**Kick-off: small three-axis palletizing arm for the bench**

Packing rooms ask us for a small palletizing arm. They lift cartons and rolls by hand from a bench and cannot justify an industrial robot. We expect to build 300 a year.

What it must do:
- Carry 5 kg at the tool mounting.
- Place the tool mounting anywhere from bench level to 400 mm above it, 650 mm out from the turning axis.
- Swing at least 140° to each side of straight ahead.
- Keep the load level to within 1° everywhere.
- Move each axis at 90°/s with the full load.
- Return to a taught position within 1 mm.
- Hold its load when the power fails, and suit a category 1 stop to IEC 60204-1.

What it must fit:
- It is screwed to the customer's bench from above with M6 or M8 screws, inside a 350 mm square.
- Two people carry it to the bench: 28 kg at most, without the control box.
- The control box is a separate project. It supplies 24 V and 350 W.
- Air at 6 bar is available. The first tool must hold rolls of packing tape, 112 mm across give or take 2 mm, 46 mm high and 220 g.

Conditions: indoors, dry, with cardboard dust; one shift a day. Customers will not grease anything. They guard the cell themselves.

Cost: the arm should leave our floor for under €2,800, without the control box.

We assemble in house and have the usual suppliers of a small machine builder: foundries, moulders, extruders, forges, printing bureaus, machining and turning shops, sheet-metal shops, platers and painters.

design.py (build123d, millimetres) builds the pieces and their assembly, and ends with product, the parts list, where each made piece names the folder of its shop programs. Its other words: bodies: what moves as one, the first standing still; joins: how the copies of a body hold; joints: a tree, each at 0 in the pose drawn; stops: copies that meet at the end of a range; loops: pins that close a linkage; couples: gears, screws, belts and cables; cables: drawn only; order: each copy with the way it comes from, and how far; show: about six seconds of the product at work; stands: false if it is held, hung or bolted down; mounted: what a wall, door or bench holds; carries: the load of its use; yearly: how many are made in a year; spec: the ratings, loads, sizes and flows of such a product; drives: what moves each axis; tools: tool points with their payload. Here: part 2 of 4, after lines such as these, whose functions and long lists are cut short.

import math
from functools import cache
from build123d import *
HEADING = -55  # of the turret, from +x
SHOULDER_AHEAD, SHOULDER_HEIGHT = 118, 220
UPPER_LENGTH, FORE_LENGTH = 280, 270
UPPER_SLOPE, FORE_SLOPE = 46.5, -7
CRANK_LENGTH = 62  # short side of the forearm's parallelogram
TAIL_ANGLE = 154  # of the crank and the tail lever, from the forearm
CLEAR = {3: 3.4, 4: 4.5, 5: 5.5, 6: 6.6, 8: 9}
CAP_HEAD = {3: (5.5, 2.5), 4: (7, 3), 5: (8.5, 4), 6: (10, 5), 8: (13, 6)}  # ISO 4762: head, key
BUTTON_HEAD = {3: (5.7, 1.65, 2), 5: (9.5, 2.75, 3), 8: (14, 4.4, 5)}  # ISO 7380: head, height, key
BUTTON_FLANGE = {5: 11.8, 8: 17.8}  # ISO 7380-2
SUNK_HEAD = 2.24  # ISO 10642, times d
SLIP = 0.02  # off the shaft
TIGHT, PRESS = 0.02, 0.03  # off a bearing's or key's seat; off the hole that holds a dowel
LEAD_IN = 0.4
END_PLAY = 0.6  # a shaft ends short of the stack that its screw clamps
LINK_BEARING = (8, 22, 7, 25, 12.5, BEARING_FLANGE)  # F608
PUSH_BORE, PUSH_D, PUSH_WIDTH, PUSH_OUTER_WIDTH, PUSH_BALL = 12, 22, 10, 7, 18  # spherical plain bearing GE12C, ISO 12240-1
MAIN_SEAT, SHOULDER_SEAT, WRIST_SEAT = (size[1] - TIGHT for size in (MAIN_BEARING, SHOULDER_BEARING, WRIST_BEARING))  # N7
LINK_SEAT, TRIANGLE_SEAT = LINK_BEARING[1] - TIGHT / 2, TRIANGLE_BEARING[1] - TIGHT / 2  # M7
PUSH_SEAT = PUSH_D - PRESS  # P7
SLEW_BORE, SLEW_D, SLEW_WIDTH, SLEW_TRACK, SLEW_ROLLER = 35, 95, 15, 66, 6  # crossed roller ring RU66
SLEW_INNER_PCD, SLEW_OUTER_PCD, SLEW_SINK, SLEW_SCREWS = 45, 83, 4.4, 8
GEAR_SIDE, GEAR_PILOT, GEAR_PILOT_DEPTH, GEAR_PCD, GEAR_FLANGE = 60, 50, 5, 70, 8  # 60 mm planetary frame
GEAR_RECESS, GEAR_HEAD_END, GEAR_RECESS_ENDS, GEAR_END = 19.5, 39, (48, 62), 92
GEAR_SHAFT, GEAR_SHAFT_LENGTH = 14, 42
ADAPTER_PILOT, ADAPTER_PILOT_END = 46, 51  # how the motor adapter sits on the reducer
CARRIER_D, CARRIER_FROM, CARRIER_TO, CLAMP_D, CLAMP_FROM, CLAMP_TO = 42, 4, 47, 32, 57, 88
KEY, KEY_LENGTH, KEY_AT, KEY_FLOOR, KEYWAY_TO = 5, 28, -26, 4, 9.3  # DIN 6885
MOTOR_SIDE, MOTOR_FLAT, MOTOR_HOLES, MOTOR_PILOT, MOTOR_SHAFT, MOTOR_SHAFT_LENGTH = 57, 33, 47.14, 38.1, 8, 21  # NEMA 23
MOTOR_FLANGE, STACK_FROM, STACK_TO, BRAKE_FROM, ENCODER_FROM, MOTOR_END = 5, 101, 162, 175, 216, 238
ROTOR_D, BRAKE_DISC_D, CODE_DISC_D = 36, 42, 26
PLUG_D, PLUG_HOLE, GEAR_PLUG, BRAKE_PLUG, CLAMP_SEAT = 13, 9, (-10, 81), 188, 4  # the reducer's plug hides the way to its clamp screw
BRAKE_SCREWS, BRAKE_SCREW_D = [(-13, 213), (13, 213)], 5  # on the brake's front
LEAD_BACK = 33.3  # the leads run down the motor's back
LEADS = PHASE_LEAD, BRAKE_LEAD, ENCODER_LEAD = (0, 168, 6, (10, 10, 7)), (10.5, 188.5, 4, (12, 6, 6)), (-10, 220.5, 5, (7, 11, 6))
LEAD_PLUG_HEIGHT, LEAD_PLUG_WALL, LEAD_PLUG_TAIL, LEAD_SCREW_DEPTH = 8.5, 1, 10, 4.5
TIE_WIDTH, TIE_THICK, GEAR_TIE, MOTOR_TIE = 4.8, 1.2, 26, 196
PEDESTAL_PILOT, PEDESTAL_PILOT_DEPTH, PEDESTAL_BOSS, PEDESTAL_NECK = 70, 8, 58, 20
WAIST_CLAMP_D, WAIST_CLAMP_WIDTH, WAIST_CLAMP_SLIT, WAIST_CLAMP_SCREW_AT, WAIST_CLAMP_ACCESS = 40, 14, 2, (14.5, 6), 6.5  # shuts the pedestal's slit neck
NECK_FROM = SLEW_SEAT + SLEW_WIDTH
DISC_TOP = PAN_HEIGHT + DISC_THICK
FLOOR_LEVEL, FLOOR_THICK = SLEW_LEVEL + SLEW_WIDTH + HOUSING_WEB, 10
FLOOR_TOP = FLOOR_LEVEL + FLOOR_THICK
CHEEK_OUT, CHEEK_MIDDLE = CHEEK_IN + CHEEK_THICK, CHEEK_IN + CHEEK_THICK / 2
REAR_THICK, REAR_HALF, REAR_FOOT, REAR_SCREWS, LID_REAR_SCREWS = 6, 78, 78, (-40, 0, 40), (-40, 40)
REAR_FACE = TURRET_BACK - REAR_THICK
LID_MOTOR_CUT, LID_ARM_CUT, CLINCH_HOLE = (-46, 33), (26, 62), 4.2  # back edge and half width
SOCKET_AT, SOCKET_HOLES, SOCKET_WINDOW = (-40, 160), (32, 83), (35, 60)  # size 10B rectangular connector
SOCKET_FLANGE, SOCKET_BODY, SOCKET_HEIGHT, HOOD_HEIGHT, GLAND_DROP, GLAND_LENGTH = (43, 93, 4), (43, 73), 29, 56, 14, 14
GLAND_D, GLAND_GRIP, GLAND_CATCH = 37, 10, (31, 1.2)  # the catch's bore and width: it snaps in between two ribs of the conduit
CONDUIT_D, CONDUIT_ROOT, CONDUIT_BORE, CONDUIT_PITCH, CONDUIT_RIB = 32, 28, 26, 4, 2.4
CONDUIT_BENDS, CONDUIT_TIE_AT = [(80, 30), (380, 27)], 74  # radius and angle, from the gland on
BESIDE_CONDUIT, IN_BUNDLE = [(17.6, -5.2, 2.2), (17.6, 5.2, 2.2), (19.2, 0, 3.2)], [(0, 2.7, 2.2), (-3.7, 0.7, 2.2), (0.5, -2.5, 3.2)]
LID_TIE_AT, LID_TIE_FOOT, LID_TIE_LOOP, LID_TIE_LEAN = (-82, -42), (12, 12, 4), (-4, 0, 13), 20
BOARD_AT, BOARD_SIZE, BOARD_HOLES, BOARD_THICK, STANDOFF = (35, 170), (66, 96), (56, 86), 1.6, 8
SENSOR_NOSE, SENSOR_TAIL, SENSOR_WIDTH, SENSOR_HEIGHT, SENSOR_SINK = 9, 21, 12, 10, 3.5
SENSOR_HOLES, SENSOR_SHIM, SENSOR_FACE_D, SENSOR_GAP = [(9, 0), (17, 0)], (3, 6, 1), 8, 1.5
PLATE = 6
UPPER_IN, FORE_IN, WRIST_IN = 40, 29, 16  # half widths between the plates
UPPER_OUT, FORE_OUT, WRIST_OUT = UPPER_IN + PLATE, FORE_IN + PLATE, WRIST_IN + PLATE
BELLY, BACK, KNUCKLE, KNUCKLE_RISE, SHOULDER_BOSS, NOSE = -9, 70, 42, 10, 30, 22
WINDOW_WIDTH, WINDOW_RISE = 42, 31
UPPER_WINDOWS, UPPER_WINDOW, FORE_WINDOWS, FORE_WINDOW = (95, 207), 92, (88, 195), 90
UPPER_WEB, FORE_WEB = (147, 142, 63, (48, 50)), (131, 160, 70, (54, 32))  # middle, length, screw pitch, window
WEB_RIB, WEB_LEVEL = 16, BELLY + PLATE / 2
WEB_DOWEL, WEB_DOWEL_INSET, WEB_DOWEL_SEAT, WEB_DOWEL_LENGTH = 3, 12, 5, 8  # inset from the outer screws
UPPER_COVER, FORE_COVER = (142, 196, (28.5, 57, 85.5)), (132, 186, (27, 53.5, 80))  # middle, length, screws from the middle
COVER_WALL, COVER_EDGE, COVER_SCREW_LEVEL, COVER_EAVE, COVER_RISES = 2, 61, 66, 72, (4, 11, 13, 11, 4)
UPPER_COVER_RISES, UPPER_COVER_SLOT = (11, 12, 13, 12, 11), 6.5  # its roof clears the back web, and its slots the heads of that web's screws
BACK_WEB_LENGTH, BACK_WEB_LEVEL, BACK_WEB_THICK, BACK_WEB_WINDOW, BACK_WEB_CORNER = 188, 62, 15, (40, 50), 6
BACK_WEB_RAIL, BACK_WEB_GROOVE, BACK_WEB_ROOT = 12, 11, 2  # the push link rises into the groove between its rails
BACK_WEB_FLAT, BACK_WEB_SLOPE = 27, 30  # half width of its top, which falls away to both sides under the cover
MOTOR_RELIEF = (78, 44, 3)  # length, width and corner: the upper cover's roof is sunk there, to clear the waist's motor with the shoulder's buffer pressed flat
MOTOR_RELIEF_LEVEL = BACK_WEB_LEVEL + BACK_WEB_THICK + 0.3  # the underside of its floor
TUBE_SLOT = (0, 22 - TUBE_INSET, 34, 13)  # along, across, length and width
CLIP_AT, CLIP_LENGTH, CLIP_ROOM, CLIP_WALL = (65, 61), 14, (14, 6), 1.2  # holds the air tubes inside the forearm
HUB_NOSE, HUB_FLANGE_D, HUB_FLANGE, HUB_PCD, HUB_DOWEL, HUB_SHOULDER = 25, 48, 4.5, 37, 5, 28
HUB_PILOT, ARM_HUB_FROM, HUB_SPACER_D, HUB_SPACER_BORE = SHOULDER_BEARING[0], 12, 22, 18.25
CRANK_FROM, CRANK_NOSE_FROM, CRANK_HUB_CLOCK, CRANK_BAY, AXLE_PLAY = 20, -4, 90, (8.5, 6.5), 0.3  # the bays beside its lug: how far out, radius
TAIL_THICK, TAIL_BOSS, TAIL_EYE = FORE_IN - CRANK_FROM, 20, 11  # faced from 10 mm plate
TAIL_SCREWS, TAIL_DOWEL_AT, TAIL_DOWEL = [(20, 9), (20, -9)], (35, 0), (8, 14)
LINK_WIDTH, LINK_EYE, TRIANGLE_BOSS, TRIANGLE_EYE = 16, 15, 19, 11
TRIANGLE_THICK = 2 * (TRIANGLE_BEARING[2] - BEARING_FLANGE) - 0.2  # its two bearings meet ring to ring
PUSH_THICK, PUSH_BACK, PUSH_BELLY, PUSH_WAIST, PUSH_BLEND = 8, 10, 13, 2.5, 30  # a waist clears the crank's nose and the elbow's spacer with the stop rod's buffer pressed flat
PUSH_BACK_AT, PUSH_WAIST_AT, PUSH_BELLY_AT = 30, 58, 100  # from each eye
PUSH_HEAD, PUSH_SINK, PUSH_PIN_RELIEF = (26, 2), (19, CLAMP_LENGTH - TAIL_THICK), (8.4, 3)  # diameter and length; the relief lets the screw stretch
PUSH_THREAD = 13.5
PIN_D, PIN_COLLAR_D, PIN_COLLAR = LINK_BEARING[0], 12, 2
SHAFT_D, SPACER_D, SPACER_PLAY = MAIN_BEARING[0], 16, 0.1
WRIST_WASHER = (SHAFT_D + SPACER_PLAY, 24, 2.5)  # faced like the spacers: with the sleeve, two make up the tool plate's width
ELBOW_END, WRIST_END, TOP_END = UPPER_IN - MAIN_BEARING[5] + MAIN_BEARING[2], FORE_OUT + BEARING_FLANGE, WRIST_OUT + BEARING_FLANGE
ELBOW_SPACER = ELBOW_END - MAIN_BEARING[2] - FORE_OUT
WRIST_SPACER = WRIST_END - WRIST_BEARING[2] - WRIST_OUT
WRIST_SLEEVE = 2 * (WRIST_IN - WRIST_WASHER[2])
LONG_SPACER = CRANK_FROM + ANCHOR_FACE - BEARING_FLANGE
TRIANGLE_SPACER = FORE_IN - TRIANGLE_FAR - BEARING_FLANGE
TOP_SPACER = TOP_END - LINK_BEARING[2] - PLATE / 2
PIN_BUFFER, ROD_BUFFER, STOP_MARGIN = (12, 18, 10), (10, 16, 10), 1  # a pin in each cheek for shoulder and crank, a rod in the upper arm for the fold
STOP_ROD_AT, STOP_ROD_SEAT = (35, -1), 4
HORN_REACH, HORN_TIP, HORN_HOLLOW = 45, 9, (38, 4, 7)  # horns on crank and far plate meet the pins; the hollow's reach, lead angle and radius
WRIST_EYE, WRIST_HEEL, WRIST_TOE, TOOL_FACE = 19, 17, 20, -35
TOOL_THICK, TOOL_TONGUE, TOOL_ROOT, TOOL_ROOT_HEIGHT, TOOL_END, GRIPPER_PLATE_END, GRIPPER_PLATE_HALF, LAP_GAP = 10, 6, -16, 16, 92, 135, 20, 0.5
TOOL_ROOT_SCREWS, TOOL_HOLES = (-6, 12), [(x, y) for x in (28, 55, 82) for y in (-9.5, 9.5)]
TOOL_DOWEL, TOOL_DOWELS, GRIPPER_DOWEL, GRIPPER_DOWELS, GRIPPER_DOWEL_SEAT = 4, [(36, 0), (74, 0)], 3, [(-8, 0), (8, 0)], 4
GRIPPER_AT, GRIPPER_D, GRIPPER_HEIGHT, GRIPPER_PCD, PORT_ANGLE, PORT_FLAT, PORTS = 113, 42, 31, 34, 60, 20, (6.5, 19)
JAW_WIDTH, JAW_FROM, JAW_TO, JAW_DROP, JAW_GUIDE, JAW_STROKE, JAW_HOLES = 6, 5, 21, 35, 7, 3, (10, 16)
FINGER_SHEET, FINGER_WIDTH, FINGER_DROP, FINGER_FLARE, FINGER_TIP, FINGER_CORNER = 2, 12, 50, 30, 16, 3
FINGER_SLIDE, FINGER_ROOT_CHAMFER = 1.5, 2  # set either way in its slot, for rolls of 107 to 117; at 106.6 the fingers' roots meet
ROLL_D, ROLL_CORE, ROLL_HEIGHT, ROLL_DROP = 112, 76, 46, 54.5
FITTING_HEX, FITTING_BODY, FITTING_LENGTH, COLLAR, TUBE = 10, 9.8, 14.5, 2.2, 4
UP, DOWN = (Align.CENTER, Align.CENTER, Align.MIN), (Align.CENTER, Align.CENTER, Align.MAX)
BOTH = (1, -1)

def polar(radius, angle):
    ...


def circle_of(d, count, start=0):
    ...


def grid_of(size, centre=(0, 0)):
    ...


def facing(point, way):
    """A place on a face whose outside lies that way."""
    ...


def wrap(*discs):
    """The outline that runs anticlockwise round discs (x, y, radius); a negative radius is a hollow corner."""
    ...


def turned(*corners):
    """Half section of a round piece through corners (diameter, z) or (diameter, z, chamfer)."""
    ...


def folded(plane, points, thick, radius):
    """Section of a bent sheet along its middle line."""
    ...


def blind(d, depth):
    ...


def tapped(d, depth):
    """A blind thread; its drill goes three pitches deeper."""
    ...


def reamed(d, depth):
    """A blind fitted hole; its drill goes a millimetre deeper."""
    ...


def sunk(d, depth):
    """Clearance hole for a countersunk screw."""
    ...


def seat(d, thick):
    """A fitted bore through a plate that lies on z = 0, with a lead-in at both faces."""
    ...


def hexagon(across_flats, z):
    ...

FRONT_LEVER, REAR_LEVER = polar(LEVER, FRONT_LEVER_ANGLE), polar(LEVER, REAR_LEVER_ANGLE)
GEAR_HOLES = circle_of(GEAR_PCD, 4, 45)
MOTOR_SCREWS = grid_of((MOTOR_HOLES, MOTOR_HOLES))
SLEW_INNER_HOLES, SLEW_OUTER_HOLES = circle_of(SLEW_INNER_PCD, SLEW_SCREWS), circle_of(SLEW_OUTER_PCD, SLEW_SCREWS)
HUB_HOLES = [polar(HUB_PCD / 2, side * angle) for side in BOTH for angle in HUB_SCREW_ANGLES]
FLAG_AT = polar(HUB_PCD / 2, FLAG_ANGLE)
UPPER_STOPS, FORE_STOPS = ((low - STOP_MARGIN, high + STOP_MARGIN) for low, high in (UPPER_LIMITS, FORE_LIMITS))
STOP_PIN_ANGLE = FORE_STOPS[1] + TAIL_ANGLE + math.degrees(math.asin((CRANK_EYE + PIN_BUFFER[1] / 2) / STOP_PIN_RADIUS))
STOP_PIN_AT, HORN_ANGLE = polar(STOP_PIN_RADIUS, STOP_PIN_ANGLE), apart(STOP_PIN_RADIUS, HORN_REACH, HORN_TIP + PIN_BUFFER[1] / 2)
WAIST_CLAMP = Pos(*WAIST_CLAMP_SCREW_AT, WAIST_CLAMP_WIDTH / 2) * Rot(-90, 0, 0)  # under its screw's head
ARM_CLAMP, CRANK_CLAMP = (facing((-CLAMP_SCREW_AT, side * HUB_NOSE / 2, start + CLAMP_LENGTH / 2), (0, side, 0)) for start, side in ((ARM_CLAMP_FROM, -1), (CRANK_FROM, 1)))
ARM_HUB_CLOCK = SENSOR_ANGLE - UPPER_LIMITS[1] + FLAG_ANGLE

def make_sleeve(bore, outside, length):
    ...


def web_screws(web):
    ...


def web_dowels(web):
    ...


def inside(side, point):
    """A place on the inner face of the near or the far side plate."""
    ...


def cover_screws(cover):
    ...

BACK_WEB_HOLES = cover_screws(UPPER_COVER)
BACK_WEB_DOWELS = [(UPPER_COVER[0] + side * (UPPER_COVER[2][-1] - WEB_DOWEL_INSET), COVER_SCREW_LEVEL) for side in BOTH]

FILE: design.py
def side_plate(side, outline, windows, window, screws, dowels):
    with BuildPart() as plate:
        with BuildSketch():
            add(outline)
            with Locations(*[(x, WINDOW_RISE) for x in windows]):
                SlotOverall(window, WINDOW_WIDTH, mode=Mode.SUBTRACT)
        extrude(amount=PLATE)
        with Locations(*screws):
            Hole(CLEAR[3] / 2)
        with Locations(*[inside(side, p) for p in dowels]):
            reamed(WEB_DOWEL + SLIP, WEB_DOWEL_LENGTH - WEB_DOWEL_SEAT + 0.5)
    return plate.part


def upper_plate(side, *shoulder_end):
    outline = wrap((0, 0, SHOULDER_BOSS), (41, BELLY - 15, -15), (UPPER_LENGTH - 47, BELLY - 12, -12), (UPPER_LENGTH, KNUCKLE_RISE, KNUCKLE),
                   (UPPER_LENGTH + 4, 61, -8), (UPPER_LENGTH - 18, BACK - 5, 5), (15, BACK - 25, 25), *shoulder_end)
    with BuildPart() as plate:
        add(side_plate(side, outline, UPPER_WINDOWS, UPPER_WINDOW, web_screws(UPPER_WEB) + BACK_WEB_HOLES, web_dowels(UPPER_WEB) + BACK_WEB_DOWELS))
        with Locations((UPPER_LENGTH, 0)):
            seat(MAIN_SEAT, PLATE)
        with Locations(inside(side, STOP_ROD_AT)):
            blind(ROD_BUFFER[0], STOP_ROD_SEAT)
    return plate.part


@cache
def make_near_upper_plate():
    with BuildPart() as plate:
        add(upper_plate(1))
        seat(SHOULDER_SEAT, PLATE)
    return plate.part


@cache
def make_far_upper_plate():
    """Two horns meet the far cheek's buffer at the ends of the shoulder's range."""
    (reach, lead, radius), (lowered, raised) = HORN_HOLLOW, (STOP_PIN_ANGLE - stop for stop in UPPER_STOPS)
    with BuildPart() as plate:
        add(upper_plate(-1, (*polar(HORN_REACH, raised - HORN_ANGLE), HORN_TIP), (*polar(reach, raised + lead), -radius), (0, 0, SHOULDER_BOSS),
                        (*polar(reach, lowered - lead), -radius), (*polar(HORN_REACH, lowered + HORN_ANGLE), HORN_TIP)))
        seat(HUB_PILOT, PLATE)
        with Locations(Rot(0, 0, ARM_HUB_CLOCK)):
            with Locations((FLAG_AT[0], -FLAG_AT[1])):
                Hole(HUB_DOWEL / 2)
            with Locations(*[facing(p, (0, 0, -1)) for p in HUB_HOLES]):
                sunk(4, PLATE)
    return plate.part


def forearm_plate(side):
    outline = wrap((0, KNUCKLE_RISE, KNUCKLE), (47, BELLY - 12, -12), (FORE_LENGTH - 27, BELLY - 8, -8), (FORE_LENGTH, 0, NOSE), (FORE_LENGTH - 28, BACK - 25, 25),
                   (21, BACK - 5, 5), (-1, 61, -8))
    with BuildPart() as plate:
        add(side_plate(side, outline, FORE_WINDOWS, FORE_WINDOW, web_screws(FORE_WEB), web_dowels(FORE_WEB)))
        with Locations(*cover_screws(FORE_COVER)):
            Hole(3 / 2)
        seat(SHAFT_D, PLATE)
        with Locations((FORE_LENGTH, 0)):
            seat(WRIST_SEAT, PLATE)
    return plate.part


@cache
def make_forearm_plate():
    """The near one; the tail lever is dowelled and screwed to its inner face."""
    with BuildPart() as plate:
        add(forearm_plate(1))
        with Locations(Rot(0, 0, TAIL_ANGLE)):
            with Locations(TAIL_DOWEL_AT):
                Hole(TAIL_DOWEL[0] / 2)
            with Locations(*[(*p, PLATE) for p in TAIL_SCREWS]):
                sunk(5, PLATE)
    return plate.part


@cache
def make_far_forearm_plate():
    return forearm_plate(-1)


def web_plate(web, half_width):
    _, length, pitch, window = web
    with BuildPart() as plate:
        with BuildSketch():
            Rectangle(length, 2 * half_width)
            with GridLocations(window[0] + WEB_RIB, 0, 2, 1):
                RectangleRounded(*window, 3.5, mode=Mode.SUBTRACT)
        extrude(amount=PLATE)
        with Locations(*[facing((k * pitch, side * half_width, PLATE / 2), (0, side, 0)) for side in BOTH for k in (-1, 0, 1)]):
            tapped(3, 8)
        with Locations(*[facing((k * (pitch - WEB_DOWEL_INSET), side * half_width, PLATE / 2), (0, side, 0)) for side in BOTH for k in BOTH]):
            blind(WEB_DOWEL - PRESS, WEB_DOWEL_SEAT)
    return plate.part


@cache
def make_upper_web():
    return web_plate(UPPER_WEB, UPPER_IN)


@cache
def make_forearm_web():
    return web_plate(FORE_WEB, FORE_IN)


@cache
def make_back_web():
    """Closes the upper arm to a box against the twist that the waist puts on it; x from its middle, z up from its rails."""
    middle, _, steps = UPPER_COVER
    edge, level = BACK_WEB_THICK - (UPPER_IN - BACK_WEB_FLAT) * math.tan(math.radians(BACK_WEB_SLOPE)), COVER_SCREW_LEVEL - BACK_WEB_LEVEL
    half = [(UPPER_IN, 0), (UPPER_IN, edge), (BACK_WEB_FLAT, BACK_WEB_THICK)]
    with BuildPart() as web:
        with BuildSketch(Plane.YZ):
            Polygon(*half, *[(-y, z) for y, z in half[::-1]], align=None)
            RectangleRounded(2 * (UPPER_IN - BACK_WEB_RAIL), 2 * BACK_WEB_GROOVE, BACK_WEB_ROOT, mode=Mode.SUBTRACT)
        extrude(amount=BACK_WEB_LENGTH / 2, both=True)
        with BuildSketch():
            with GridLocations(steps[1], 0, 3, 1):
                RectangleRounded(*BACK_WEB_WINDOW, BACK_WEB_CORNER)
        extrude(amount=BACK_WEB_THICK, mode=Mode.SUBTRACT)
        for places, d, depth in ((BACK_WEB_HOLES, 3, BACK_WEB_RAIL), (BACK_WEB_DOWELS, WEB_DOWEL - PRESS, WEB_DOWEL_SEAT)):
            with Locations(*[facing((x - middle, side * UPPER_IN, level), (0, side, 0)) for side in BOTH for x, _ in places]):
                blind(d, depth)
    return web.part


def arm_cover(cover, half_width, rises, slot):
    """A domed hood whose two flanges lie on the outside of the side plates; x from its middle."""
    _, length, steps = cover
    with BuildPart() as hood:
        for k, rise in enumerate(rises):
            with BuildSketch(Plane.YZ.offset(length * (k / (len(rises) - 1) - 0.5))):
                with BuildLine():
                    outer = ThreePointArc((half_width + COVER_WALL, COVER_EAVE + 1), (0, COVER_EAVE + rise), (-half_width - COVER_WALL, COVER_EAVE + 1))
                    inner = ThreePointArc((half_width, COVER_EAVE - 0.5), (0, COVER_EAVE + rise - COVER_WALL), (-half_width, COVER_EAVE - 0.5))
                    for end in (0, 1):
                        Polyline(outer @ end, ((outer @ end).X, COVER_EDGE), ((inner @ end).X, COVER_EDGE), inner @ end)
                make_face()
        loft()
        with BuildSketch(Plane.XZ):
            with Locations(*[(side * steps[1], COVER_SCREW_LEVEL) for side in BOTH]):
                Circle(CLEAR[3] / 2)
            with Locations(*[(side * length / 2, COVER_EDGE) for side in BOTH]):
                Rectangle(10, 10)
            with Locations(*[(side * (length / 2 - 5), COVER_EDGE + 5) for side in BOTH]):
                Circle(5, mode=Mode.SUBTRACT)
            with Locations(*[(side * step, COVER_EDGE) for side in BOTH for step in steps[::2]]):  # open slots
                SlotCenterToCenter(2 * (COVER_SCREW_LEVEL - COVER_EDGE), slot, rotation=90)
        extrude(amount=2 * half_width, both=True, mode=Mode.SUBTRACT)
    return hood.part


def motor_relief(wall):
    """Floor of the relief, or of a wall that thick round it; it is open toward the shoulder."""
    length, width, corner = MOTOR_RELIEF
    with BuildSketch(Plane.XY.offset(MOTOR_RELIEF_LEVEL + COVER_WALL - wall)) as floor:
        with Locations((-UPPER_COVER[1] / 2, 0)):
            outline = Rectangle(length + wall, width + 2 * wall, align=(Align.MIN, Align.CENTER))
        fillet(outline.vertices().group_by(Axis.X)[-1], corner + wall)
    return floor.sketch


@cache
def make_upper_cover():
    with BuildPart() as cover:
        add(arm_cover(UPPER_COVER, UPPER_OUT, UPPER_COVER_RISES, UPPER_COVER_SLOT))
        extrude(motor_relief(COVER_WALL), until=Until.NEXT)
        extrude(motor_relief(0), max(UPPER_COVER_RISES), mode=Mode.SUBTRACT)
        with BuildSketch(Plane.XY.offset(COVER_EAVE)):
            with Locations(TUBE_SLOT[:2]):
                SlotOverall(*TUBE_SLOT[2:])
        extrude(amount=2 * max(UPPER_COVER_RISES), mode=Mode.SUBTRACT)
    return cover.part


@cache
def make_forearm_cover():
    return arm_cover(FORE_COVER, FORE_OUT, COVER_RISES, CLEAR[3])


# ================================================================ Linkage
def link(length, far_bore):
    with BuildPart() as bar:
        with BuildSketch() as outline:
            Rectangle(length, LINK_WIDTH, align=(Align.MIN, Align.CENTER))
            with Locations((0, 0), (length, 0)):
                Circle(LINK_EYE)
            fillet([v for v in outline.vertices() if abs(abs(v.Y) - LINK_WIDTH / 2) < 0.01], LINK_EYE)
        extrude(amount=PLATE)
        seat(LINK_SEAT, PLATE)
        with Locations((length, 0)):
            seat(far_bore, PLATE)
    return bar.part


@cache
def make_long_link():
    return link(UPPER_LENGTH, LINK_SEAT)


@cache
def make_front_link():
    return link(FORE_LENGTH, PIN_D)


@cache
def make_push_link():
    back, waist, belly = PUSH_BACK + PUSH_BLEND, -PUSH_WAIST - PUSH_BLEND, PUSH_BLEND - PUSH_BELLY
    half = [(PUSH_BACK_AT, back, -PUSH_BLEND), (0, 0, LINK_EYE), (PUSH_WAIST_AT, waist, -PUSH_BLEND), (PUSH_BELLY_AT, belly, PUSH_BLEND)]
    with BuildPart() as bar:
        extrude(wrap(*half, *[(UPPER_LENGTH - x, y, radius) for x, y, radius in half[::-1]]), PUSH_THICK)
        with Locations((0, 0), (UPPER_LENGTH, 0)):
            seat(PUSH_SEAT, PUSH_THICK)
    return bar.part


@cache
def make_push_pin():
    """z from under its head. One M8 screw draws head, bearing and lever into a stack that stays shut at the peak torque.
    The head is wider than the bearing, so the link is shut in between it and the lever; it is solid, as the home sensor's flag."""
    (head, thick), fit, top = PUSH_HEAD, PUSH_BORE - SLIP / 2, PUSH_WIDTH + TAIL_THICK - END_PLAY
    with BuildPart() as pin:
        revolve(turned((0, -thick), (head, -thick, LEAD_IN), (head, 0), (fit, 0), (fit, top, LEAD_IN), (0, top)))
        with Locations((0, 0, top)):
            tapped(8, PUSH_THREAD)
            blind(*PUSH_PIN_RELIEF)
    return pin.part


@cache
def make_tail_lever():
    """The crank's twin at the elbow. The shaft and a dowel take the push link's pull; the shaft's stack and two screws hold it to the forearm's plate."""
    with BuildPart() as lever:
        extrude(wrap((0, 0, TAIL_BOSS), (CRANK_LENGTH, 0, TAIL_EYE)), TAIL_THICK)
        seat(SHAFT_D, TAIL_THICK)
        with Locations((CRANK_LENGTH, 0)):
            seat(PUSH_BORE, TAIL_THICK)
        with Locations(TAIL_DOWEL_AT):
            Hole((TAIL_DOWEL[0] - PRESS) / 2)
        with Locations(*TAIL_SCREWS):
            Hole(5 / 2)
    return lever.part


@cache
def make_triangle():
    with BuildPart() as triangle:
        extrude(wrap((0, 0, TRIANGLE_BOSS), (*FRONT_LEVER, TRIANGLE_EYE), (*REAR_LEVER, TRIANGLE_EYE)), TRIANGLE_THICK)
        seat(TRIANGLE_SEAT, TRIANGLE_THICK)
        with Locations(FRONT_LEVER, REAR_LEVER):
            seat(PIN_D, TRIANGLE_THICK)
    return triangle.part


@cache
def make_link_pin():
    """Its collar stands on the plate at z = 0; an M5 thread runs through."""
    fit, foot, top = PIN_D - SLIP / 2, END_PLAY - PLATE, PIN_COLLAR + LINK_BEARING[2] - END_PLAY
    with BuildPart() as pin:
        revolve(turned((5, foot), (fit, foot, 0.3), (fit, 0), (PIN_COLLAR_D, 0), (PIN_COLLAR_D, PIN_COLLAR), (fit, PIN_COLLAR), (fit, top, 0.3), (5, top)))
    return pin.part


def shaft(d, stack_half, thread, depth):
    half = stack_half - END_PLAY
    with BuildPart() as bar:
        revolve(turned((0, -half), (d - SLIP / 2, -half, LEAD_IN), (d - SLIP / 2, half, LEAD_IN), (0, half)))
        with Locations(*[facing((0, 0, side * half), (0, 0, side)) for side in BOTH]):
            tapped(thread, depth)
    return bar.part


@cache
def make_elbow_shaft():
    """Quenched and tempered bar: the push link bends it with 80 N m at the peak torque."""
    return shaft(SHAFT_D, ELBOW_END, 8, 15)


@cache
def make_wrist_shaft():
    return shaft(SHAFT_D, WRIST_END, 8, 15)


@cache
def make_top_shaft():
    return shaft(PIN_D, TOP_END, 5, 12)


def make_elbow_spacer():
    return make_sleeve(SHAFT_D + SPACER_PLAY, SPACER_D, ELBOW_SPACER)


def make_wrist_spacer():
    return make_sleeve(SHAFT_D + SPACER_PLAY, SPACER_D, WRIST_SPACER)


def make_long_spacer():
    return make_sleeve(SHAFT_D + SPACER_PLAY, SPACER_D, LONG_SPACER)


def make_wrist_sleeve():
    return make_sleeve(SHAFT_D + SPACER_PLAY, SPACER_D, WRIST_SLEEVE)


def make_wrist_washer():
    return make_sleeve(*WRIST_WASHER)


def make_triangle_spacer():
    return make_sleeve(SHAFT_D + SPACER_PLAY, SPACER_D, TRIANGLE_SPACER)


def make_top_spacer():
    return make_sleeve(PIN_D + SPACER_PLAY, PIN_COLLAR_D, TOP_SPACER)


# ================================================================ Wrist
TOOL_ROOT_LEVEL = TOOL_FACE + TOOL_ROOT_HEIGHT / 2


@cache
def make_near_wrist_plate():
    with BuildPart() as plate:
        extrude(wrap((*FRONT_LEVER, WRIST_EYE), (-3, -2, NOSE), (-8, TOOL_FACE + WRIST_HEEL, WRIST_HEEL), (WRIST_TOE - 1, TOOL_FACE + 1, 1), (WRIST_TOE + 6, -19, -6)), PLATE)
        seat(SHAFT_D, PLATE)
        with Locations(FRONT_LEVER):
            seat(LINK_SEAT, PLATE)
        with Locations(*[(x, TOOL_ROOT_LEVEL, PLATE) for x in TOOL_ROOT_SCREWS]):
            sunk(4, PLATE)
    return plate.part


@cache
def make_far_wrist_plate():
    with BuildPart() as plate:
        add(make_near_wrist_plate())
        mirror(about=Plane.XY.offset(PLATE / 2), mode=Mode.REPLACE)
    return plate.part


@cache
def make_tool_plate():
    """x ahead of the wrist axis, z up from the tool face; tools are dowelled and screwed on its tongue."""
    with BuildPart() as plate:
        with BuildSketch(Plane.XZ):
            Polygon((TOOL_ROOT, 0), (TOOL_END, 0), (TOOL_END, TOOL_TONGUE), (WRIST_TOE, TOOL_TONGUE), (WRIST_TOE, TOOL_ROOT_HEIGHT), (TOOL_ROOT, TOOL_ROOT_HEIGHT), align=None)
        extrude(amount=WRIST_IN, both=True)
        with Locations(*TOOL_HOLES):
            Hole(4 / 2)
        with Locations(*TOOL_DOWELS):
            Hole((TOOL_DOWEL - PRESS) / 2)
        with Locations(*[facing((x, side * WRIST_IN, TOOL_ROOT_HEIGHT / 2), (0, side, 0)) for side in BOTH for x in TOOL_ROOT_SCREWS]):
            tapped(4, 11.5)
    return plate.part


GRIPPER_HOLES = circle_of(GRIPPER_PCD, 3)


@cache
def make_gripper_plate():
    root, step = WRIST_TOE + LAP_GAP, TOOL_END + LAP_GAP
    with BuildPart() as plate:
        with BuildSketch(Plane.XZ):
            Polygon((root, TOOL_TONGUE), (step, TOOL_TONGUE), (step, 0), (GRIPPER_PLATE_END, 0), (GRIPPER_PLATE_END, TOOL_THICK), (root, TOOL_THICK), align=None)
        extrude(amount=WRIST_IN, both=True)
        with Locations((step, 0)):  # wider over the gripper, for its screws
            Box(GRIPPER_PLATE_END - step, 2 * GRIPPER_PLATE_HALF, TOOL_THICK, align=(Align.MIN, Align.CENTER, Align.MIN))
        with Locations(*TOOL_HOLES):
            Hole(CLEAR[4] / 2)
        with Locations(*TOOL_DOWELS):
            Hole((TOOL_DOWEL + SLIP) / 2)
        with Locations((GRIPPER_AT, 0)):
            with Locations(*GRIPPER_HOLES):
                Hole(CLEAR[3] / 2)
            with Locations(*GRIPPER_DOWELS):
                Hole((GRIPPER_DOWEL - PRESS) / 2)
    return plate.part


def finger_line():
    """Middle line of a finger: out from its jaw, down the roll, flared at the tip."""
    half = FINGER_SHEET / 2
    out, knee = ROLL_D / 2 + half, -FINGER_DROP
    flare = polar(FINGER_TIP, FINGER_FLARE - 90)
    return [(JAW_FROM, -half), (out, -half), (out, knee), (out + flare[0], knee + flare[1])]


def finger_slot():
    """Open toward the gripper's axis."""
    with BuildSketch() as slot:
        SlotCenterToCenter(2 * (JAW_HOLES[1] + FINGER_SLIDE), CLEAR[3])
    return slot.sketch


@cache
def make_finger():
    with BuildPart() as finger:
        extrude(folded(Plane.XZ, finger_line(), FINGER_SHEET, FINGER_SHEET), FINGER_WIDTH / 2, both=True)
        fillet(finger.faces().sort_by(Axis.Z)[0].edges().sort_by(SortBy.LENGTH)[:2], FINGER_CORNER)
        chamfer(finger.edges().filter_by(Axis.Z).group_by(Axis.X)[0], FINGER_ROOT_CHAMFER)
        extrude(finger_slot(), -FINGER_SHEET, mode=Mode.SUBTRACT)
    return finger.part


# ================================================================ Bought: drive unit
PLUG_PLACE, CLAMP_PLACE = facing((GEAR_SIDE / 2, *GEAR_PLUG), (1, 0, 0)), facing((CLAMP_SEAT, *GEAR_PLUG), (1, 0, 0))


def gear_section(corner):
    with BuildSketch() as section:
        Rectangle(GEAR_SIDE, GEAR_SIDE)
        chamfer(section.vertices(), corner)
    return section.sketch


def gear_recesses(z):
    """Room for the four mounting screws' heads and their key."""
    with BuildSketch(Plane.XY.offset(z)) as section:
        with GridLocations(2 * GEAR_RECESS + 20, 2 * GEAR_RECESS + 20, 2, 2):
            RectangleRounded(20, 20, 5)
    return section.sketch


def motor_section(z, inset=0.0):
    with BuildSketch(Plane.XY.offset(z)) as section:
        Rectangle(MOTOR_SIDE - 2 * inset, MOTOR_SIDE - 2 * inset)
        chamfer(section.vertices(), (MOTOR_SIDE - MOTOR_FLAT) / 2)
        with Locations(*MOTOR_SCREWS):
            Circle(4.2, mode=Mode.SUBTRACT)
    return section.sketch


def cap(point, way):
    """A round blanking plug."""
    with Locations(facing(point, way)):
        Cone(PLUG_D / 2, PLUG_D / 2 - 1.5, 1.5, align=UP)


def socket_place(lead):
    """On the motor's back, in the middle of a lead's socket; x toward the motor's end."""
    across, z, *_ = lead
    return Plane((-MOTOR_SIDE / 2, across, z), x_dir=(0, 0, 1), z_dir=(-1, 0, 0)).location


def plug_tail(lead, share=1.0):
    """Along a plug from its nose: where the lead leaves it; its screw stands half way."""
    return -lead[3][0] / 2 - share * LEAD_PLUG_TAIL


def plug_nose(lead, play):
    """One corner is cut off as a key."""
    length, width, _ = lead[3]
    with BuildSketch() as nose:
        Rectangle(length + 2 * play, width + 2 * play)
        chamfer(nose.vertices().group_by(Axis.X)[0].sort_by(Axis.Y)[0], 2)
    return nose.sketch


def motor_socket(lead):
    extrude(socket_place(lead) * plug_nose(lead, 0.1), -lead[3][2] - 0.2, mode=Mode.SUBTRACT)


def plug_screw_holes(*leads):
    with Locations(*[socket_place(lead) * Pos(plug_tail(lead, 0.5), 0) for lead in leads]):
        tapped(3, LEAD_SCREW_DEPTH)


@cache
def make_motor_plug(lead):
    length, width, depth = lead[3]
    with BuildPart() as plug:
        with Locations((plug_tail(lead), 0)):
            Box(LEAD_PLUG_TAIL + length + LEAD_PLUG_WALL, width + 2 * LEAD_PLUG_WALL, LEAD_PLUG_HEIGHT, align=(Align.MIN, Align.CENTER, Align.MIN))
        fillet(plug.edges().filter_by(Axis.Z), 1)
        extrude(plug_nose(lead, 0), -depth)
        with Locations((plug_tail(lead, 0.5), 0)):
            Hole(CLEAR[3] / 2)
    return plug.part


@cache
def make_gear_head():
    pilot, room, low, high = ADAPTER_PILOT - SLIP, CARRIER_D + 0.1, CARRIER_FROM - 0.05, CARRIER_TO + 0.05
    with BuildPart() as head:
        extrude(gear_section(2), GEAR_HEAD_END)
        extrude(gear_recesses(GEAR_FLANGE), GEAR_HEAD_END, mode=Mode.SUBTRACT)
        Cylinder(GEAR_PILOT / 2 - SLIP / 2, GEAR_PILOT_DEPTH, align=DOWN)
        chamfer(head.faces().sort_by(Axis.Z)[0].edges(), LEAD_IN)
        with Locations(*GEAR_HOLES):
            Hole(CLEAR[5] / 2)
        revolve(turned((0, GEAR_HEAD_END), (pilot, GEAR_HEAD_END), (pilot, ADAPTER_PILOT_END, LEAD_IN), (0, ADAPTER_PILOT_END)))
        revolve(turned((0, -GEAR_PILOT_DEPTH), (20.1, -GEAR_PILOT_DEPTH), (20.1, low), (room, low), (room, high), (11.1, high), (11.1, ADAPTER_PILOT_END), (0, ADAPTER_PILOT_END)),
                mode=Mode.SUBTRACT)
    return head.part


@cache
def make_reducer_adapter():
    inner, outer = (2 * math.sqrt(2) * reach for reach in (GEAR_RECESS, GEAR_SIDE / 2 + 1))
    with BuildPart() as recesses:  # they run out on a slant
        revolve(turned((inner, GEAR_HEAD_END), (outer, GEAR_HEAD_END), (outer, GEAR_RECESS_ENDS[1]), (inner, GEAR_RECESS_ENDS[0])))
        extrude(gear_recesses(GEAR_HEAD_END), GEAR_END, mode=Mode.INTERSECT)
    with BuildPart() as adapter:
        extrude(Pos(0, 0, GEAR_HEAD_END) * gear_section(3), GEAR_END - GEAR_HEAD_END)
        add(recesses.part, mode=Mode.SUBTRACT)
        revolve(turned((0, GEAR_HEAD_END), (ADAPTER_PILOT, GEAR_HEAD_END), (ADAPTER_PILOT, ADAPTER_PILOT_END + 1), (MOTOR_PILOT, ADAPTER_PILOT_END + 1),
                       (MOTOR_PILOT, GEAR_END), (0, GEAR_END)), mode=Mode.SUBTRACT)
        with Locations((0, 0, GEAR_END)):
            with Locations(*MOTOR_SCREWS):
                tapped(4, 10)
        with Locations(PLUG_PLACE):
            blind(PLUG_HOLE, GEAR_SIDE / 2)
    return adapter.part

@cache
def make_gear_plug():
    with BuildPart() as plug:
        revolve(turned((0, -5), (PLUG_HOLE + 0.1, -5, 0.5), (PLUG_HOLE + 0.1, 0), (PLUG_D, 0), (PLUG_D - 3, 1.5), (0, 1.5)))
    return plug.part


def key_outline(width):
    with BuildSketch(Plane.YZ.offset(KEY_FLOOR)) as outline:
        with Locations((0, KEY_AT)):
            SlotOverall(KEY_LENGTH, width, rotation=90)
    return outline.sketch


@cache
def make_gear_output():
    """Shaft and planet carrier."""
    d, neck = GEAR_SHAFT - SLIP / 2, -GEAR_PILOT_DEPTH - 1
    with BuildPart() as output:
        revolve(turned((0, -GEAR_SHAFT_LENGTH), (d, -GEAR_SHAFT_LENGTH, 1), (d, neck), (20, neck), (20, CARRIER_FROM), (CARRIER_D, CARRIER_FROM), (CARRIER_D, CARRIER_TO),
                       (12, CARRIER_TO), (12, CARRIER_TO - 12), (0, CARRIER_TO - 12)))
        extrude(key_outline(KEY - TIGHT), KEY, mode=Mode.SUBTRACT)
    return output.part


@cache
def make_gear_input():
    """Sun pinion and clamp hub."""
    shaft_end = GEAR_END - MOTOR_SHAFT_LENGTH - 1
    with BuildPart() as sun:
        revolve(turned((0, CARRIER_TO - 11), (11, CARRIER_TO - 11), (11, CLAMP_FROM), (CLAMP_D, CLAMP_FROM),
                       (CLAMP_D, CLAMP_TO), (MOTOR_SHAFT, CLAMP_TO, LEAD_IN), (MOTOR_SHAFT, shaft_end), (0, shaft_end)))
        with Locations((0, 0, CLAMP_TO)):
            Box(1, CLAMP_D, CLAMP_TO - shaft_end, align=(Align.CENTER, Align.MAX, Align.MAX), mode=Mode.SUBTRACT)
        with Locations(CLAMP_PLACE):
            Cylinder(4, CLAMP_D, align=UP, mode=Mode.SUBTRACT)
            blind(CLEAR[4], CLAMP_SEAT)
            blind(4, CLAMP_D)
    return sun.part


@cache
def make_key():
    with BuildPart() as key:
        extrude(key_outline(KEY), KEY)
    return key.part


@cache
def make_motor_stator():
    with BuildPart() as stator:
        with BuildSketch(Plane.XY.offset(GEAR_END)):
            RectangleRounded(MOTOR_SIDE, MOTOR_SIDE, 4)
        extrude(amount=MOTOR_FLANGE)
        extrude(motor_section(GEAR_END), STACK_FROM - GEAR_END)
        extrude(motor_section(STACK_FROM, 0.3), STACK_TO - STACK_FROM)
        extrude(motor_section(STACK_TO), BRAKE_FROM - STACK_TO)
        with Locations((0, 0, GEAR_END)):
            Cylinder(MOTOR_PILOT / 2 - SLIP, 1.6, align=DOWN)
        with Locations(*[(*p, GEAR_END + MOTOR_FLANGE) for p in MOTOR_SCREWS]):
            blind(CLEAR[4], MOTOR_FLANGE)
        with Locations((0, 0, BRAKE_FROM)):
            blind(MOTOR_SHAFT + 0.1, BRAKE_FROM)
        with Locations((0, 0, STACK_TO + 0.05)):
            blind(ROTOR_D + 0.4, STACK_TO - STACK_FROM + 0.1)
        motor_socket(PHASE_LEAD)
        plug_screw_holes(PHASE_LEAD)
    return stator.part


@cache
def make_motor_brake():
    with BuildPart() as brake:
        extrude(motor_section(BRAKE_FROM), ENCODER_FROM - BRAKE_FROM)
        chamfer(brake.faces().sort_by(Axis.Z)[-1].edges(), 0.4)
        with Locations((0, 0, ENCODER_FROM)):
            blind(MOTOR_SHAFT + 2, ENCODER_FROM - BRAKE_FROM)
        with Locations((0, 0, BRAKE_FROM + 8)):
            blind(BRAKE_DISC_D + 1, 8)
        cap((MOTOR_SIDE / 2, 0, BRAKE_PLUG), (1, 0, 0))
        cap((0, -MOTOR_SIDE / 2, BRAKE_PLUG), (0, -1, 0))
        for head in (facing((MOTOR_SIDE / 2, *at), (1, 0, 0)) for at in BRAKE_SCREWS):
            with Locations(head):
                Cone(BRAKE_SCREW_D / 2, BRAKE_SCREW_D / 2 - 0.8, 1.2, align=UP)
            extrude(head * hexagon(2, 0), 2, mode=Mode.SUBTRACT)
        motor_socket(BRAKE_LEAD)
        plug_screw_holes(BRAKE_LEAD, ENCODER_LEAD)
    return brake.part


@cache
def make_motor_encoder():
    with BuildPart() as encoder:
        extrude(motor_section(ENCODER_FROM), MOTOR_END - ENCODER_FROM)
        chamfer(encoder.faces().sort_by(Axis.Z)[-1].edges(), 0.8)
        with Locations((0, 0, MOTOR_END - 3)):
            blind(CODE_DISC_D + 16, MOTOR_END - ENCODER_FROM)
        motor_socket(ENCODER_LEAD)
    return encoder.part


@cache
def make_motor_rotor():
    """Shaft with the toothed rotor, the brake's disc and the encoder's disc."""
    d, tip, end = MOTOR_SHAFT, GEAR_END - MOTOR_SHAFT_LENGTH, ENCODER_FROM + 12
    discs = [(ROTOR_D, STACK_FROM, STACK_TO), (BRAKE_DISC_D, BRAKE_FROM + 3, BRAKE_FROM + 7.8), (CODE_DISC_D, ENCODER_FROM + 7, ENCODER_FROM + 8)]
    with BuildPart() as rotor:
        revolve(turned((0, tip), (d, tip, LEAD_IN), *[c for disc, a, b in discs for c in ((d, a), (disc, a), (disc, b), (d, b))], (d, end), (0, end)))
    return rotor.part


@cache
def make_cable_tie(half, flat_half):
    """Drawn tight round a unit's flats and the leads on its back."""
    back = LEAD_BACK + PHASE_LEAD[2] / 2 + 0.2
    side = [(half, flat_half), (flat_half, half), (-flat_half, half), (-half, flat_half), (-back, 13)]
    corners = side + [(x, -y) for x, y in side[::-1]]
    with BuildPart() as tie:
        with BuildSketch():
            add(wrap(*[(*c, TIE_THICK) for c in corners]))
            Polygon(*corners, align=None, mode=Mode.SUBTRACT)
        extrude(amount=TIE_WIDTH)
        with Locations((-back, 0, TIE_WIDTH / 2)):
            Box(5, 7, 7, align=(Align.MAX, Align.CENTER, Align.CENTER))
    return tie.part


# ================================================================ Bought: bearings
@cache
def make_slew_outer_ring():
    inside, reach, middle = SLEW_TRACK + 0.5, SLEW_ROLLER * math.sqrt(0.5), SLEW_WIDTH / 2
    with BuildPart() as ring:
        revolve(turned((inside, 0), (SLEW_D, 0, 0.75), (SLEW_D, SLEW_WIDTH, 0.75), (inside, SLEW_WIDTH), (inside, middle + reach), (inside + 2 * reach, middle), (inside, middle - reach)))
        with Locations(*[facing(p, (0, 0, -1)) for p in SLEW_OUTER_HOLES]):
            CounterBoreHole(CLEAR[4] / 2, 4, SLEW_SINK)
    return ring.part


@cache
def make_slew_inner_ring():
    outside, reach, middle = SLEW_TRACK - 0.5, SLEW_ROLLER * math.sqrt(0.5), SLEW_WIDTH / 2
    with BuildPart() as ring:
        revolve(turned((SLEW_BORE, 0, 0.75), (outside, 0), (outside, middle - reach), (SLEW_TRACK, middle - reach), (SLEW_TRACK + 2 * reach, middle),
                       (SLEW_TRACK, middle + reach), (outside, middle + reach), (outside, SLEW_WIDTH), (SLEW_BORE, SLEW_WIDTH, 0.75)))
        with Locations(*SLEW_INNER_HOLES):
            Hole(4 / 2)
    return ring.part


@cache
def make_outer_ring(size):
    """With its seals; the flange stands on z = 0, the ring goes down into its seat."""
    bore, outside, width, flange, inner, top = size
    low, seal, race = top - width, inner + 0.2, outside - (inner - bore)
    with BuildPart() as ring:
        revolve(turned((seal, low + 0.4), (race, low + 0.4), (race, low), (outside, low, 0.3), (outside, 0), (flange, 0), (flange, top, 0.3), (race, top), (race, top - 0.4),
                       (seal, top - 0.4), (seal, top - 1.45), (race - 0.4, top - 1.45), (race - 0.4, low + 1.45), (seal, low + 1.45)))
    return ring.part


@cache
def make_inner_ring(size):
    bore, outside, width, _, inner, top = size
    low, balls = top - width, outside - (inner - bore) - 0.5
    with BuildPart() as ring:
        revolve(turned((bore, low, 0.3), (inner, low), (inner, low + 1.5), (balls, low + 1.5), (balls, top - 1.5), (inner, top - 1.5), (inner, top), (bore, top, 0.3)))
    return ring.part


@cache
def make_push_outer_ring():
    with BuildPart() as ring:
        Cylinder(PUSH_D / 2, PUSH_OUTER_WIDTH)
        chamfer(ring.edges().filter_by(GeomType.CIRCLE), 0.3)
        Sphere(PUSH_BALL / 2 + SLIP, mode=Mode.SUBTRACT)
    return ring.part


@cache
def make_push_inner_ring():
    with BuildPart() as ring:
        Sphere(PUSH_BALL / 2)
        Box(PUSH_D, PUSH_D, PUSH_WIDTH, mode=Mode.INTERSECT)
        Hole(PUSH_BORE / 2)
    return ring.part


# ================================================================ Bought: electrics and gripper
@cache
def make_sensor():
    with BuildPart() as sensor:
        with Locations((-SENSOR_NOSE, 0)):
            Box(SENSOR_NOSE + SENSOR_TAIL, SENSOR_WIDTH, SENSOR_HEIGHT, align=(Align.MIN, Align.CENTER, Align.MIN))
        fillet(sensor.edges().filter_by(Axis.Z), 1.5)
        with Locations((0, 0, SENSOR_HEIGHT)):
            blind(SENSOR_FACE_D, 0.2)
            with Locations(*SENSOR_HOLES):
                CounterBoreHole(CLEAR[3] / 2, 3, SENSOR_SINK)
    return sensor.part


@cache
def make_socket():
    """Bulkhead housing with its insert; z points out of the turret."""
    with BuildPart() as socket:
        with BuildSketch():
            RectangleRounded(*SOCKET_FLANGE[:2], 3)
        extrude(amount=SOCKET_FLANGE[2])
        with BuildSketch():
            RectangleRounded(*SOCKET_BODY, 4)
        extrude(amount=SOCKET_HEIGHT)
        Box(SOCKET_WINDOW[0] - 3, SOCKET_WINDOW[1] - 6, REAR_THICK + 2, align=DOWN)
        with Locations(*grid_of(SOCKET_HOLES)):
            Hole(CLEAR[4] / 2)
    return socket.part


GLAND = Pos(0, -GLAND_DROP, SOCKET_HEIGHT + HOOD_HEIGHT + GLAND_LENGTH)  # its mouth, on the socket
CONDUIT_LENGTH = sum(radius * math.radians(angle) for radius, angle in CONDUIT_BENDS)


@cache
def make_hood():
    with BuildPart() as hood:
        with BuildSketch(Plane.XY.offset(SOCKET_HEIGHT)):
            RectangleRounded(*SOCKET_BODY, 4)
        extrude(amount=HOOD_HEIGHT)
        fillet(hood.faces().sort_by(Axis.Z)[-1].edges(), 3)
        with Locations((0, 0, SOCKET_HEIGHT)):
            Box(SOCKET_BODY[0] - 6, SOCKET_BODY[1] - 6, HOOD_HEIGHT - 3, align=UP, mode=Mode.SUBTRACT)
        with Locations((0, -GLAND_DROP, SOCKET_HEIGHT + HOOD_HEIGHT)):
            Cylinder(GLAND_D / 2, GLAND_LENGTH, align=UP)
        with Locations(GLAND):
            blind(CONDUIT_D, GLAND_GRIP)
            blind(CONDUIT_BORE, HOOD_HEIGHT)
            with Locations((0, 0, -2 * GLAND_CATCH[1])):
                add(make_ring(GLAND_CATCH[0], GLAND_D - 1, GLAND_CATCH[1]))
        with Locations(*[facing((side * SOCKET_BODY[0] / 2, y, SOCKET_HEIGHT + 9), (side, 0, 0)) for side in BOTH for y in (-22, 22)]):  # locking pegs
            Cylinder(3, 4, align=UP)
    return hood.part


def along_conduit(length):
    """A place on the conduit's axis, that far from the gland's mouth; z points on along it."""
    place = Location()
    for radius, angle in CONDUIT_BENDS:
        turn = min(angle, math.degrees(length / radius))
        place, length = place * Pos(0, -radius) * Rot(turn, 0, 0) * Pos(0, radius), length - radius * math.radians(turn)
    return place


@cache
def make_conduit():
    """Corrugated; its end snaps into the gland. Its ribs are solid"""
    with BuildSketch() as wall:
        Circle(CONDUIT_ROOT / 2)
        Circle(CONDUIT_BORE / 2, mode=Mode.SUBTRACT)
    rib, length = make_ring((CONDUIT_ROOT + CONDUIT_BORE) / 2, CONDUIT_D, CONDUIT_RIB), 0
    with BuildPart() as conduit:
        extrude(wall.sketch, -GLAND_GRIP)
        for radius, angle in CONDUIT_BENDS:
            start, length = along_conduit(length), length + radius * math.radians(angle)
            revolve(start * wall.sketch, Axis((start * Pos(0, -radius)).position, (1, 0, 0)), angle)
        steps = range(1 - GLAND_GRIP, int(CONDUIT_LENGTH - CONDUIT_RIB), CONDUIT_PITCH)
        with Locations(*[along_conduit(step) if step > 0 else Pos(0, 0, step) for step in steps]):
            add(rib)
    return conduit.part


@cache
def make_tube_tie(*discs):
    """Drawn round those discs; its head stands on the first."""
    x, y, radius = discs[0]
    with BuildPart() as tie:
        with BuildSketch():
            add(wrap(*[(x, y, radius + TIE_THICK) for x, y, radius in discs]))
            add(wrap(*discs), mode=Mode.SUBTRACT)
        extrude(amount=TIE_WIDTH / 2, both=True)
        with Locations((x, y - radius - TIE_THICK / 2)):
            Box(7, 5, 7, align=(Align.CENTER, Align.MAX, Align.CENTER))
    return tie.part


LID_LOOP = Pos(*LID_TIE_LOOP) * Rot(0, -LID_TIE_LEAN, 0) * Plane.YZ.location * Rot(0, 180, 0)  # z back along the tubes


@cache
def make_lid_tie():
    """Its sticky foot lies on z = 0."""
    with BuildPart() as tie:
        Box(*LID_TIE_FOOT, align=UP)
        add(LID_LOOP * make_tube_tie(*[IN_BUNDLE[k] for k in (2, 0, 1)]))
    return tie.part


def jaw_section(start, play):
    """The T of a jaw and its guide."""
    with BuildSketch(Plane.YZ.offset(start)) as section:
        with Locations((0, JAW_GUIDE - GRIPPER_HEIGHT + play)):
            Rectangle(JAW_WIDTH + 2 * play, JAW_DROP - GRIPPER_HEIGHT + JAW_GUIDE + play, align=(Align.CENTER, Align.MAX))
            Rectangle(JAW_WIDTH + 3 + 2 * play, 3 + 2 * play, align=(Align.CENTER, Align.MAX))
    return section.sketch


@cache
def make_gripper_body():
    with BuildPart() as body:
        revolve(turned((0, 0), (GRIPPER_D, 0, 0.5), (GRIPPER_D, -21.5), (GRIPPER_D - 0.6, -22), (GRIPPER_D, -22.5), (GRIPPER_D, -GRIPPER_HEIGHT, 0.5), (0, -GRIPPER_HEIGHT)))
        for k in range(3):
            extrude(Rot(0, 0, 120 * k) * jaw_section(JAW_FROM - JAW_STROKE / 2, 0.04), GRIPPER_D / 2, mode=Mode.SUBTRACT)
        with Locations(Rot(0, 0, PORT_ANGLE) * Pos(PORT_FLAT, 0, 0)):
            Box(5, GRIPPER_D, 3 * GRIPPER_HEIGHT, align=(Align.MIN, Align.CENTER, Align.CENTER), mode=Mode.SUBTRACT)
        with Locations(*PORT_PLACES):
            blind(5, 6)
        with Locations(*GRIPPER_HOLES):
            tapped(3, 7)
        with Locations(*GRIPPER_DOWELS):
            blind(GRIPPER_DOWEL + SLIP, GRIPPER_DOWEL_SEAT + 0.5)
    return body.part


@cache
def make_gripper_jaw():
    with BuildPart() as jaw:
        extrude(jaw_section(JAW_FROM, 0), JAW_TO - JAW_FROM)
        with Locations(*[facing((x, 0, -JAW_DROP), (0, 0, -1)) for x in JAW_HOLES]):
            tapped(3, 6)
    return jaw.part


PORT_PLACES = [facing((*polar(PORT_FLAT, PORT_ANGLE), -z), (*polar(1, PORT_ANGLE), 0)) for z in PORTS]


@cache
def make_fitting_body():
    with BuildPart() as body:
        revolve(turned((2.5, -4), (5, -4, 0.5), (5, 0), (FITTING_BODY, 0), (FITTING_BODY, FITTING_LENGTH, 0.6), (TUBE + 2, FITTING_LENGTH), (TUBE + 2, FITTING_LENGTH - 6),
                       (TUBE + 0.2, FITTING_LENGTH - 6), (TUBE + 0.2, 1.7), (2.5, 1.7)))
        with BuildSketch():
            RegularPolygon(FITTING_HEX / 2, 6, major_radius=False)
            Circle(TUBE, mode=Mode.SUBTRACT)
        extrude(amount=4)
    return body.part


@cache
def make_fitting_collar():
    low, rim, top = FITTING_LENGTH - 4.5, FITTING_LENGTH + COLLAR / 2, FITTING_LENGTH + COLLAR
    with BuildPart() as collar:
        revolve(turned((TUBE + 0.2, low), (TUBE + 1.9, low), (TUBE + 1.9, rim), (FITTING_BODY, rim), (FITTING_BODY, top, 0.3), (TUBE + 0.2, top)))
    return collar.part


@cache
def make_tube_clip():
    """Its sticky back lies on z = 0; the tubes run along x and are pushed in past its lip."""
    width, height = CLIP_ROOM
    with BuildPart() as clip:
        with BuildSketch(Plane.YZ):
            with Locations((0, CLIP_WALL + height / 2)):
                RectangleRounded(width + 2 * CLIP_WALL, height + 2 * CLIP_WALL, CLIP_WALL)
                Rectangle(width, height, mode=Mode.SUBTRACT)
            with Locations((width / 2, CLIP_WALL)):
                Rectangle(CLIP_WALL, TUBE / 2, align=Align.MIN, mode=Mode.SUBTRACT)
        extrude(amount=CLIP_LENGTH / 2, both=True)
    return clip.part


@cache
def make_tape_roll():
    with BuildPart() as roll:
        revolve(turned((ROLL_CORE, 0), (ROLL_D, 0, 0.8), (ROLL_D, -ROLL_HEIGHT, 0.8), (ROLL_CORE, -ROLL_HEIGHT)))
    return roll.part


# ================================================================ Bought: fasteners
@cache
def make_cap_screw(d, length):
    head, key = CAP_HEAD[d]
    with BuildPart() as screw:
        revolve(turned((0, -length), (d, -length, 0.12 * d), (d, 0), (head, 0), (head, d, 0.1 * d), (0, d)))
        extrude(hexagon(key, d), -0.55 * d, mode=Mode.SUBTRACT)
    return screw.part


@cache
def make_button_screw(d, length, flange=None):
    head, height, key = BUTTON_HEAD[d]
    rim = [(flange, 0), (flange, 0.2 * d), (head - 1, 0.2 * d)] if flange else [(head, 0), (head, 0.15 * height)]
    crown = [(x / 2, z) for x, z in (rim[-1], (0.72 * head, 0.75 * height), (0.7 * d + 0.6, height))]
    with BuildPart() as screw:
        with BuildSketch(Plane.XZ):
            with BuildLine():
                Polyline(crown[-1], (0, height), (0, -length), (0.4 * d, -length), (d / 2, 0.1 * d - length), (d / 2, 0), *[(x / 2, z) for x, z in rim])
                ThreePointArc(*crown)
            make_face()
        revolve()
        extrude(hexagon(key, height), -0.6 * height, mode=Mode.SUBTRACT)
    return screw.part


@cache
def make_sunk_screw(d, length):
    head = SUNK_HEAD * d
    with BuildPart() as screw:
        revolve(turned((0, -length), (d, -length, 0.1 * d), (d, (d - head) / 2), (head, 0), (0, 0)))
        extrude(hexagon(0.625 * d, 0), -0.45 * d, mode=Mode.SUBTRACT)
    return screw.part


def make_flanged_screw(d, length):
    return make_button_screw(d, length, BUTTON_FLANGE[d])


@cache
def make_waist_clamp():
    with BuildPart() as clamp:
        revolve(turned((PEDESTAL_NECK, 0, LEAD_IN), (WAIST_CLAMP_D, 0, LEAD_IN), (WAIST_CLAMP_D, WAIST_CLAMP_WIDTH, LEAD_IN), (PEDESTAL_NECK, WAIST_CLAMP_WIDTH, LEAD_IN)))
        Box(WAIST_CLAMP_D, WAIST_CLAMP_SLIT, WAIST_CLAMP_WIDTH, align=(Align.MIN, Align.CENTER, Align.MIN), mode=Mode.SUBTRACT)
        with Locations(WAIST_CLAMP):
            Cylinder(CAP_HEAD[6][0] / 2 + 0.3, WAIST_CLAMP_D, align=UP, mode=Mode.SUBTRACT)
            blind(CLEAR[6], WAIST_CLAMP_SCREW_AT[1])
            blind(6, WAIST_CLAMP_D)
    return clamp.part


@cache
def make_dowel(d, length):
    with BuildPart() as dowel:
        revolve(turned((0, 0), (d, 0, 0.1 * d), (d, length, 0.1 * d), (0, length)))
    return dowel.part


@cache
def make_ring(bore, outside, length):
    with BuildPart() as ring:
        Cylinder(outside / 2, length, align=UP)
        Hole(bore / 2)
    return ring.part


@cache
def make_clinch_nut():
    with BuildPart() as nut:
        revolve(turned((3, -0.9), (CLINCH_HOLE, -0.9), (CLINCH_HOLE, 0), (6.3, 0), (6.3, 1.5), (3, 1.5)))
    return nut.part


@cache
def make_standoff():
    with BuildPart() as standoff:
        extrude(hexagon(5.5, 0), STANDOFF)
        Cylinder(3 / 2, 6, align=DOWN)
        with Locations((0, 0, STANDOFF)):
            blind(3, 6)
    return standoff.part


# ================================================================ Places
FLIP = Rot(180, 0, 0)
TURRET = Rot(0, 0, HEADING)
FLOOR = TURRET * Pos(0, 0, FLOOR_LEVEL)
SIDE = TURRET * Rot(90, 0, 0)
ACROSS = TURRET * Plane.YZ.location
REAR = ACROSS * Pos(0, 0, REAR_FACE)
SHOULDER = SIDE * Pos(SHOULDER_AHEAD, SHOULDER_HEIGHT)
ELBOW = SHOULDER * Pos(*polar(UPPER_LENGTH, UPPER_SLOPE))
WRIST = ELBOW * Pos(*polar(FORE_LENGTH, FORE_SLOPE))
UPPER, FORE = SHOULDER * Rot(0, 0, UPPER_SLOPE), ELBOW * Rot(0, 0, FORE_SLOPE)
ARM_HUB, CRANK = UPPER * Rot(0, 0, ARM_HUB_CLOCK), SHOULDER * Rot(0, 0, FORE_SLOPE + TAIL_ANGLE)
CRANK_HUB = CRANK * Rot(0, 0, CRANK_HUB_CLOCK)
TAIL = FORE * Rot(0, 0, TAIL_ANGLE)
PUSH_PINS = [SHOULDER * Pos(*polar(CRANK_LENGTH, FORE_SLOPE + TAIL_ANGLE)), FORE * Pos(*polar(CRANK_LENGTH, TAIL_ANGLE))]
ANCHOR_PIN, REAR_PIN, FRONT_PIN, TOP_PIN = SHOULDER * Pos(*REAR_LEVER), ELBOW * Pos(*REAR_LEVER), ELBOW * Pos(*FRONT_LEVER), WRIST * Pos(*FRONT_LEVER)
TOOL = WRIST * Pos(0, TOOL_FACE) * Rot(-90, 0, 0)
GRIPPER = TOOL * Pos(GRIPPER_AT, 0)
JAWS = [GRIPPER * Rot(0, 0, 120 * k) for k in range(3)]
CLIP = FORE * Pos(*CLIP_AT, -FORE_IN)
LAID = Rot(-90, 0, 0)  # a web or cover across its arm


def on(frame, side, out, at=(0, 0)):
    """A place that far out from the middle of the arm, facing outward; side 1 is the near one."""
    return frame * Pos(*at, side * out) * (Location() if side > 0 else FLIP)


def plate_at(frame, side, inner, thick=PLATE):
    return frame * Pos(0, 0, inner if side > 0 else -inner - thick)


# Drive units in the order waist, shoulder (far side), forearm crank (near side); their shafts are turned to the keyways.
UNITS = [TURRET * Pos(0, 0, FLOOR_TOP), on(SHOULDER, -1, CHEEK_OUT), on(SHOULDER, 1, CHEEK_OUT)]
OUTPUTS = [Pos(0, 0, FLOOR_TOP), on(ARM_HUB, -1, CHEEK_OUT), on(CRANK_HUB, 1, CHEEK_OUT)]
HUBS = [on(ARM_HUB, -1, 0), CRANK_HUB]
NECK = Pos(0, 0, DISC_TOP + NECK_FROM)
CLAMP_SCREWS = [NECK * WAIST_CLAMP, HUBS[0] * ARM_CLAMP, HUBS[1] * CRANK_CLAMP]
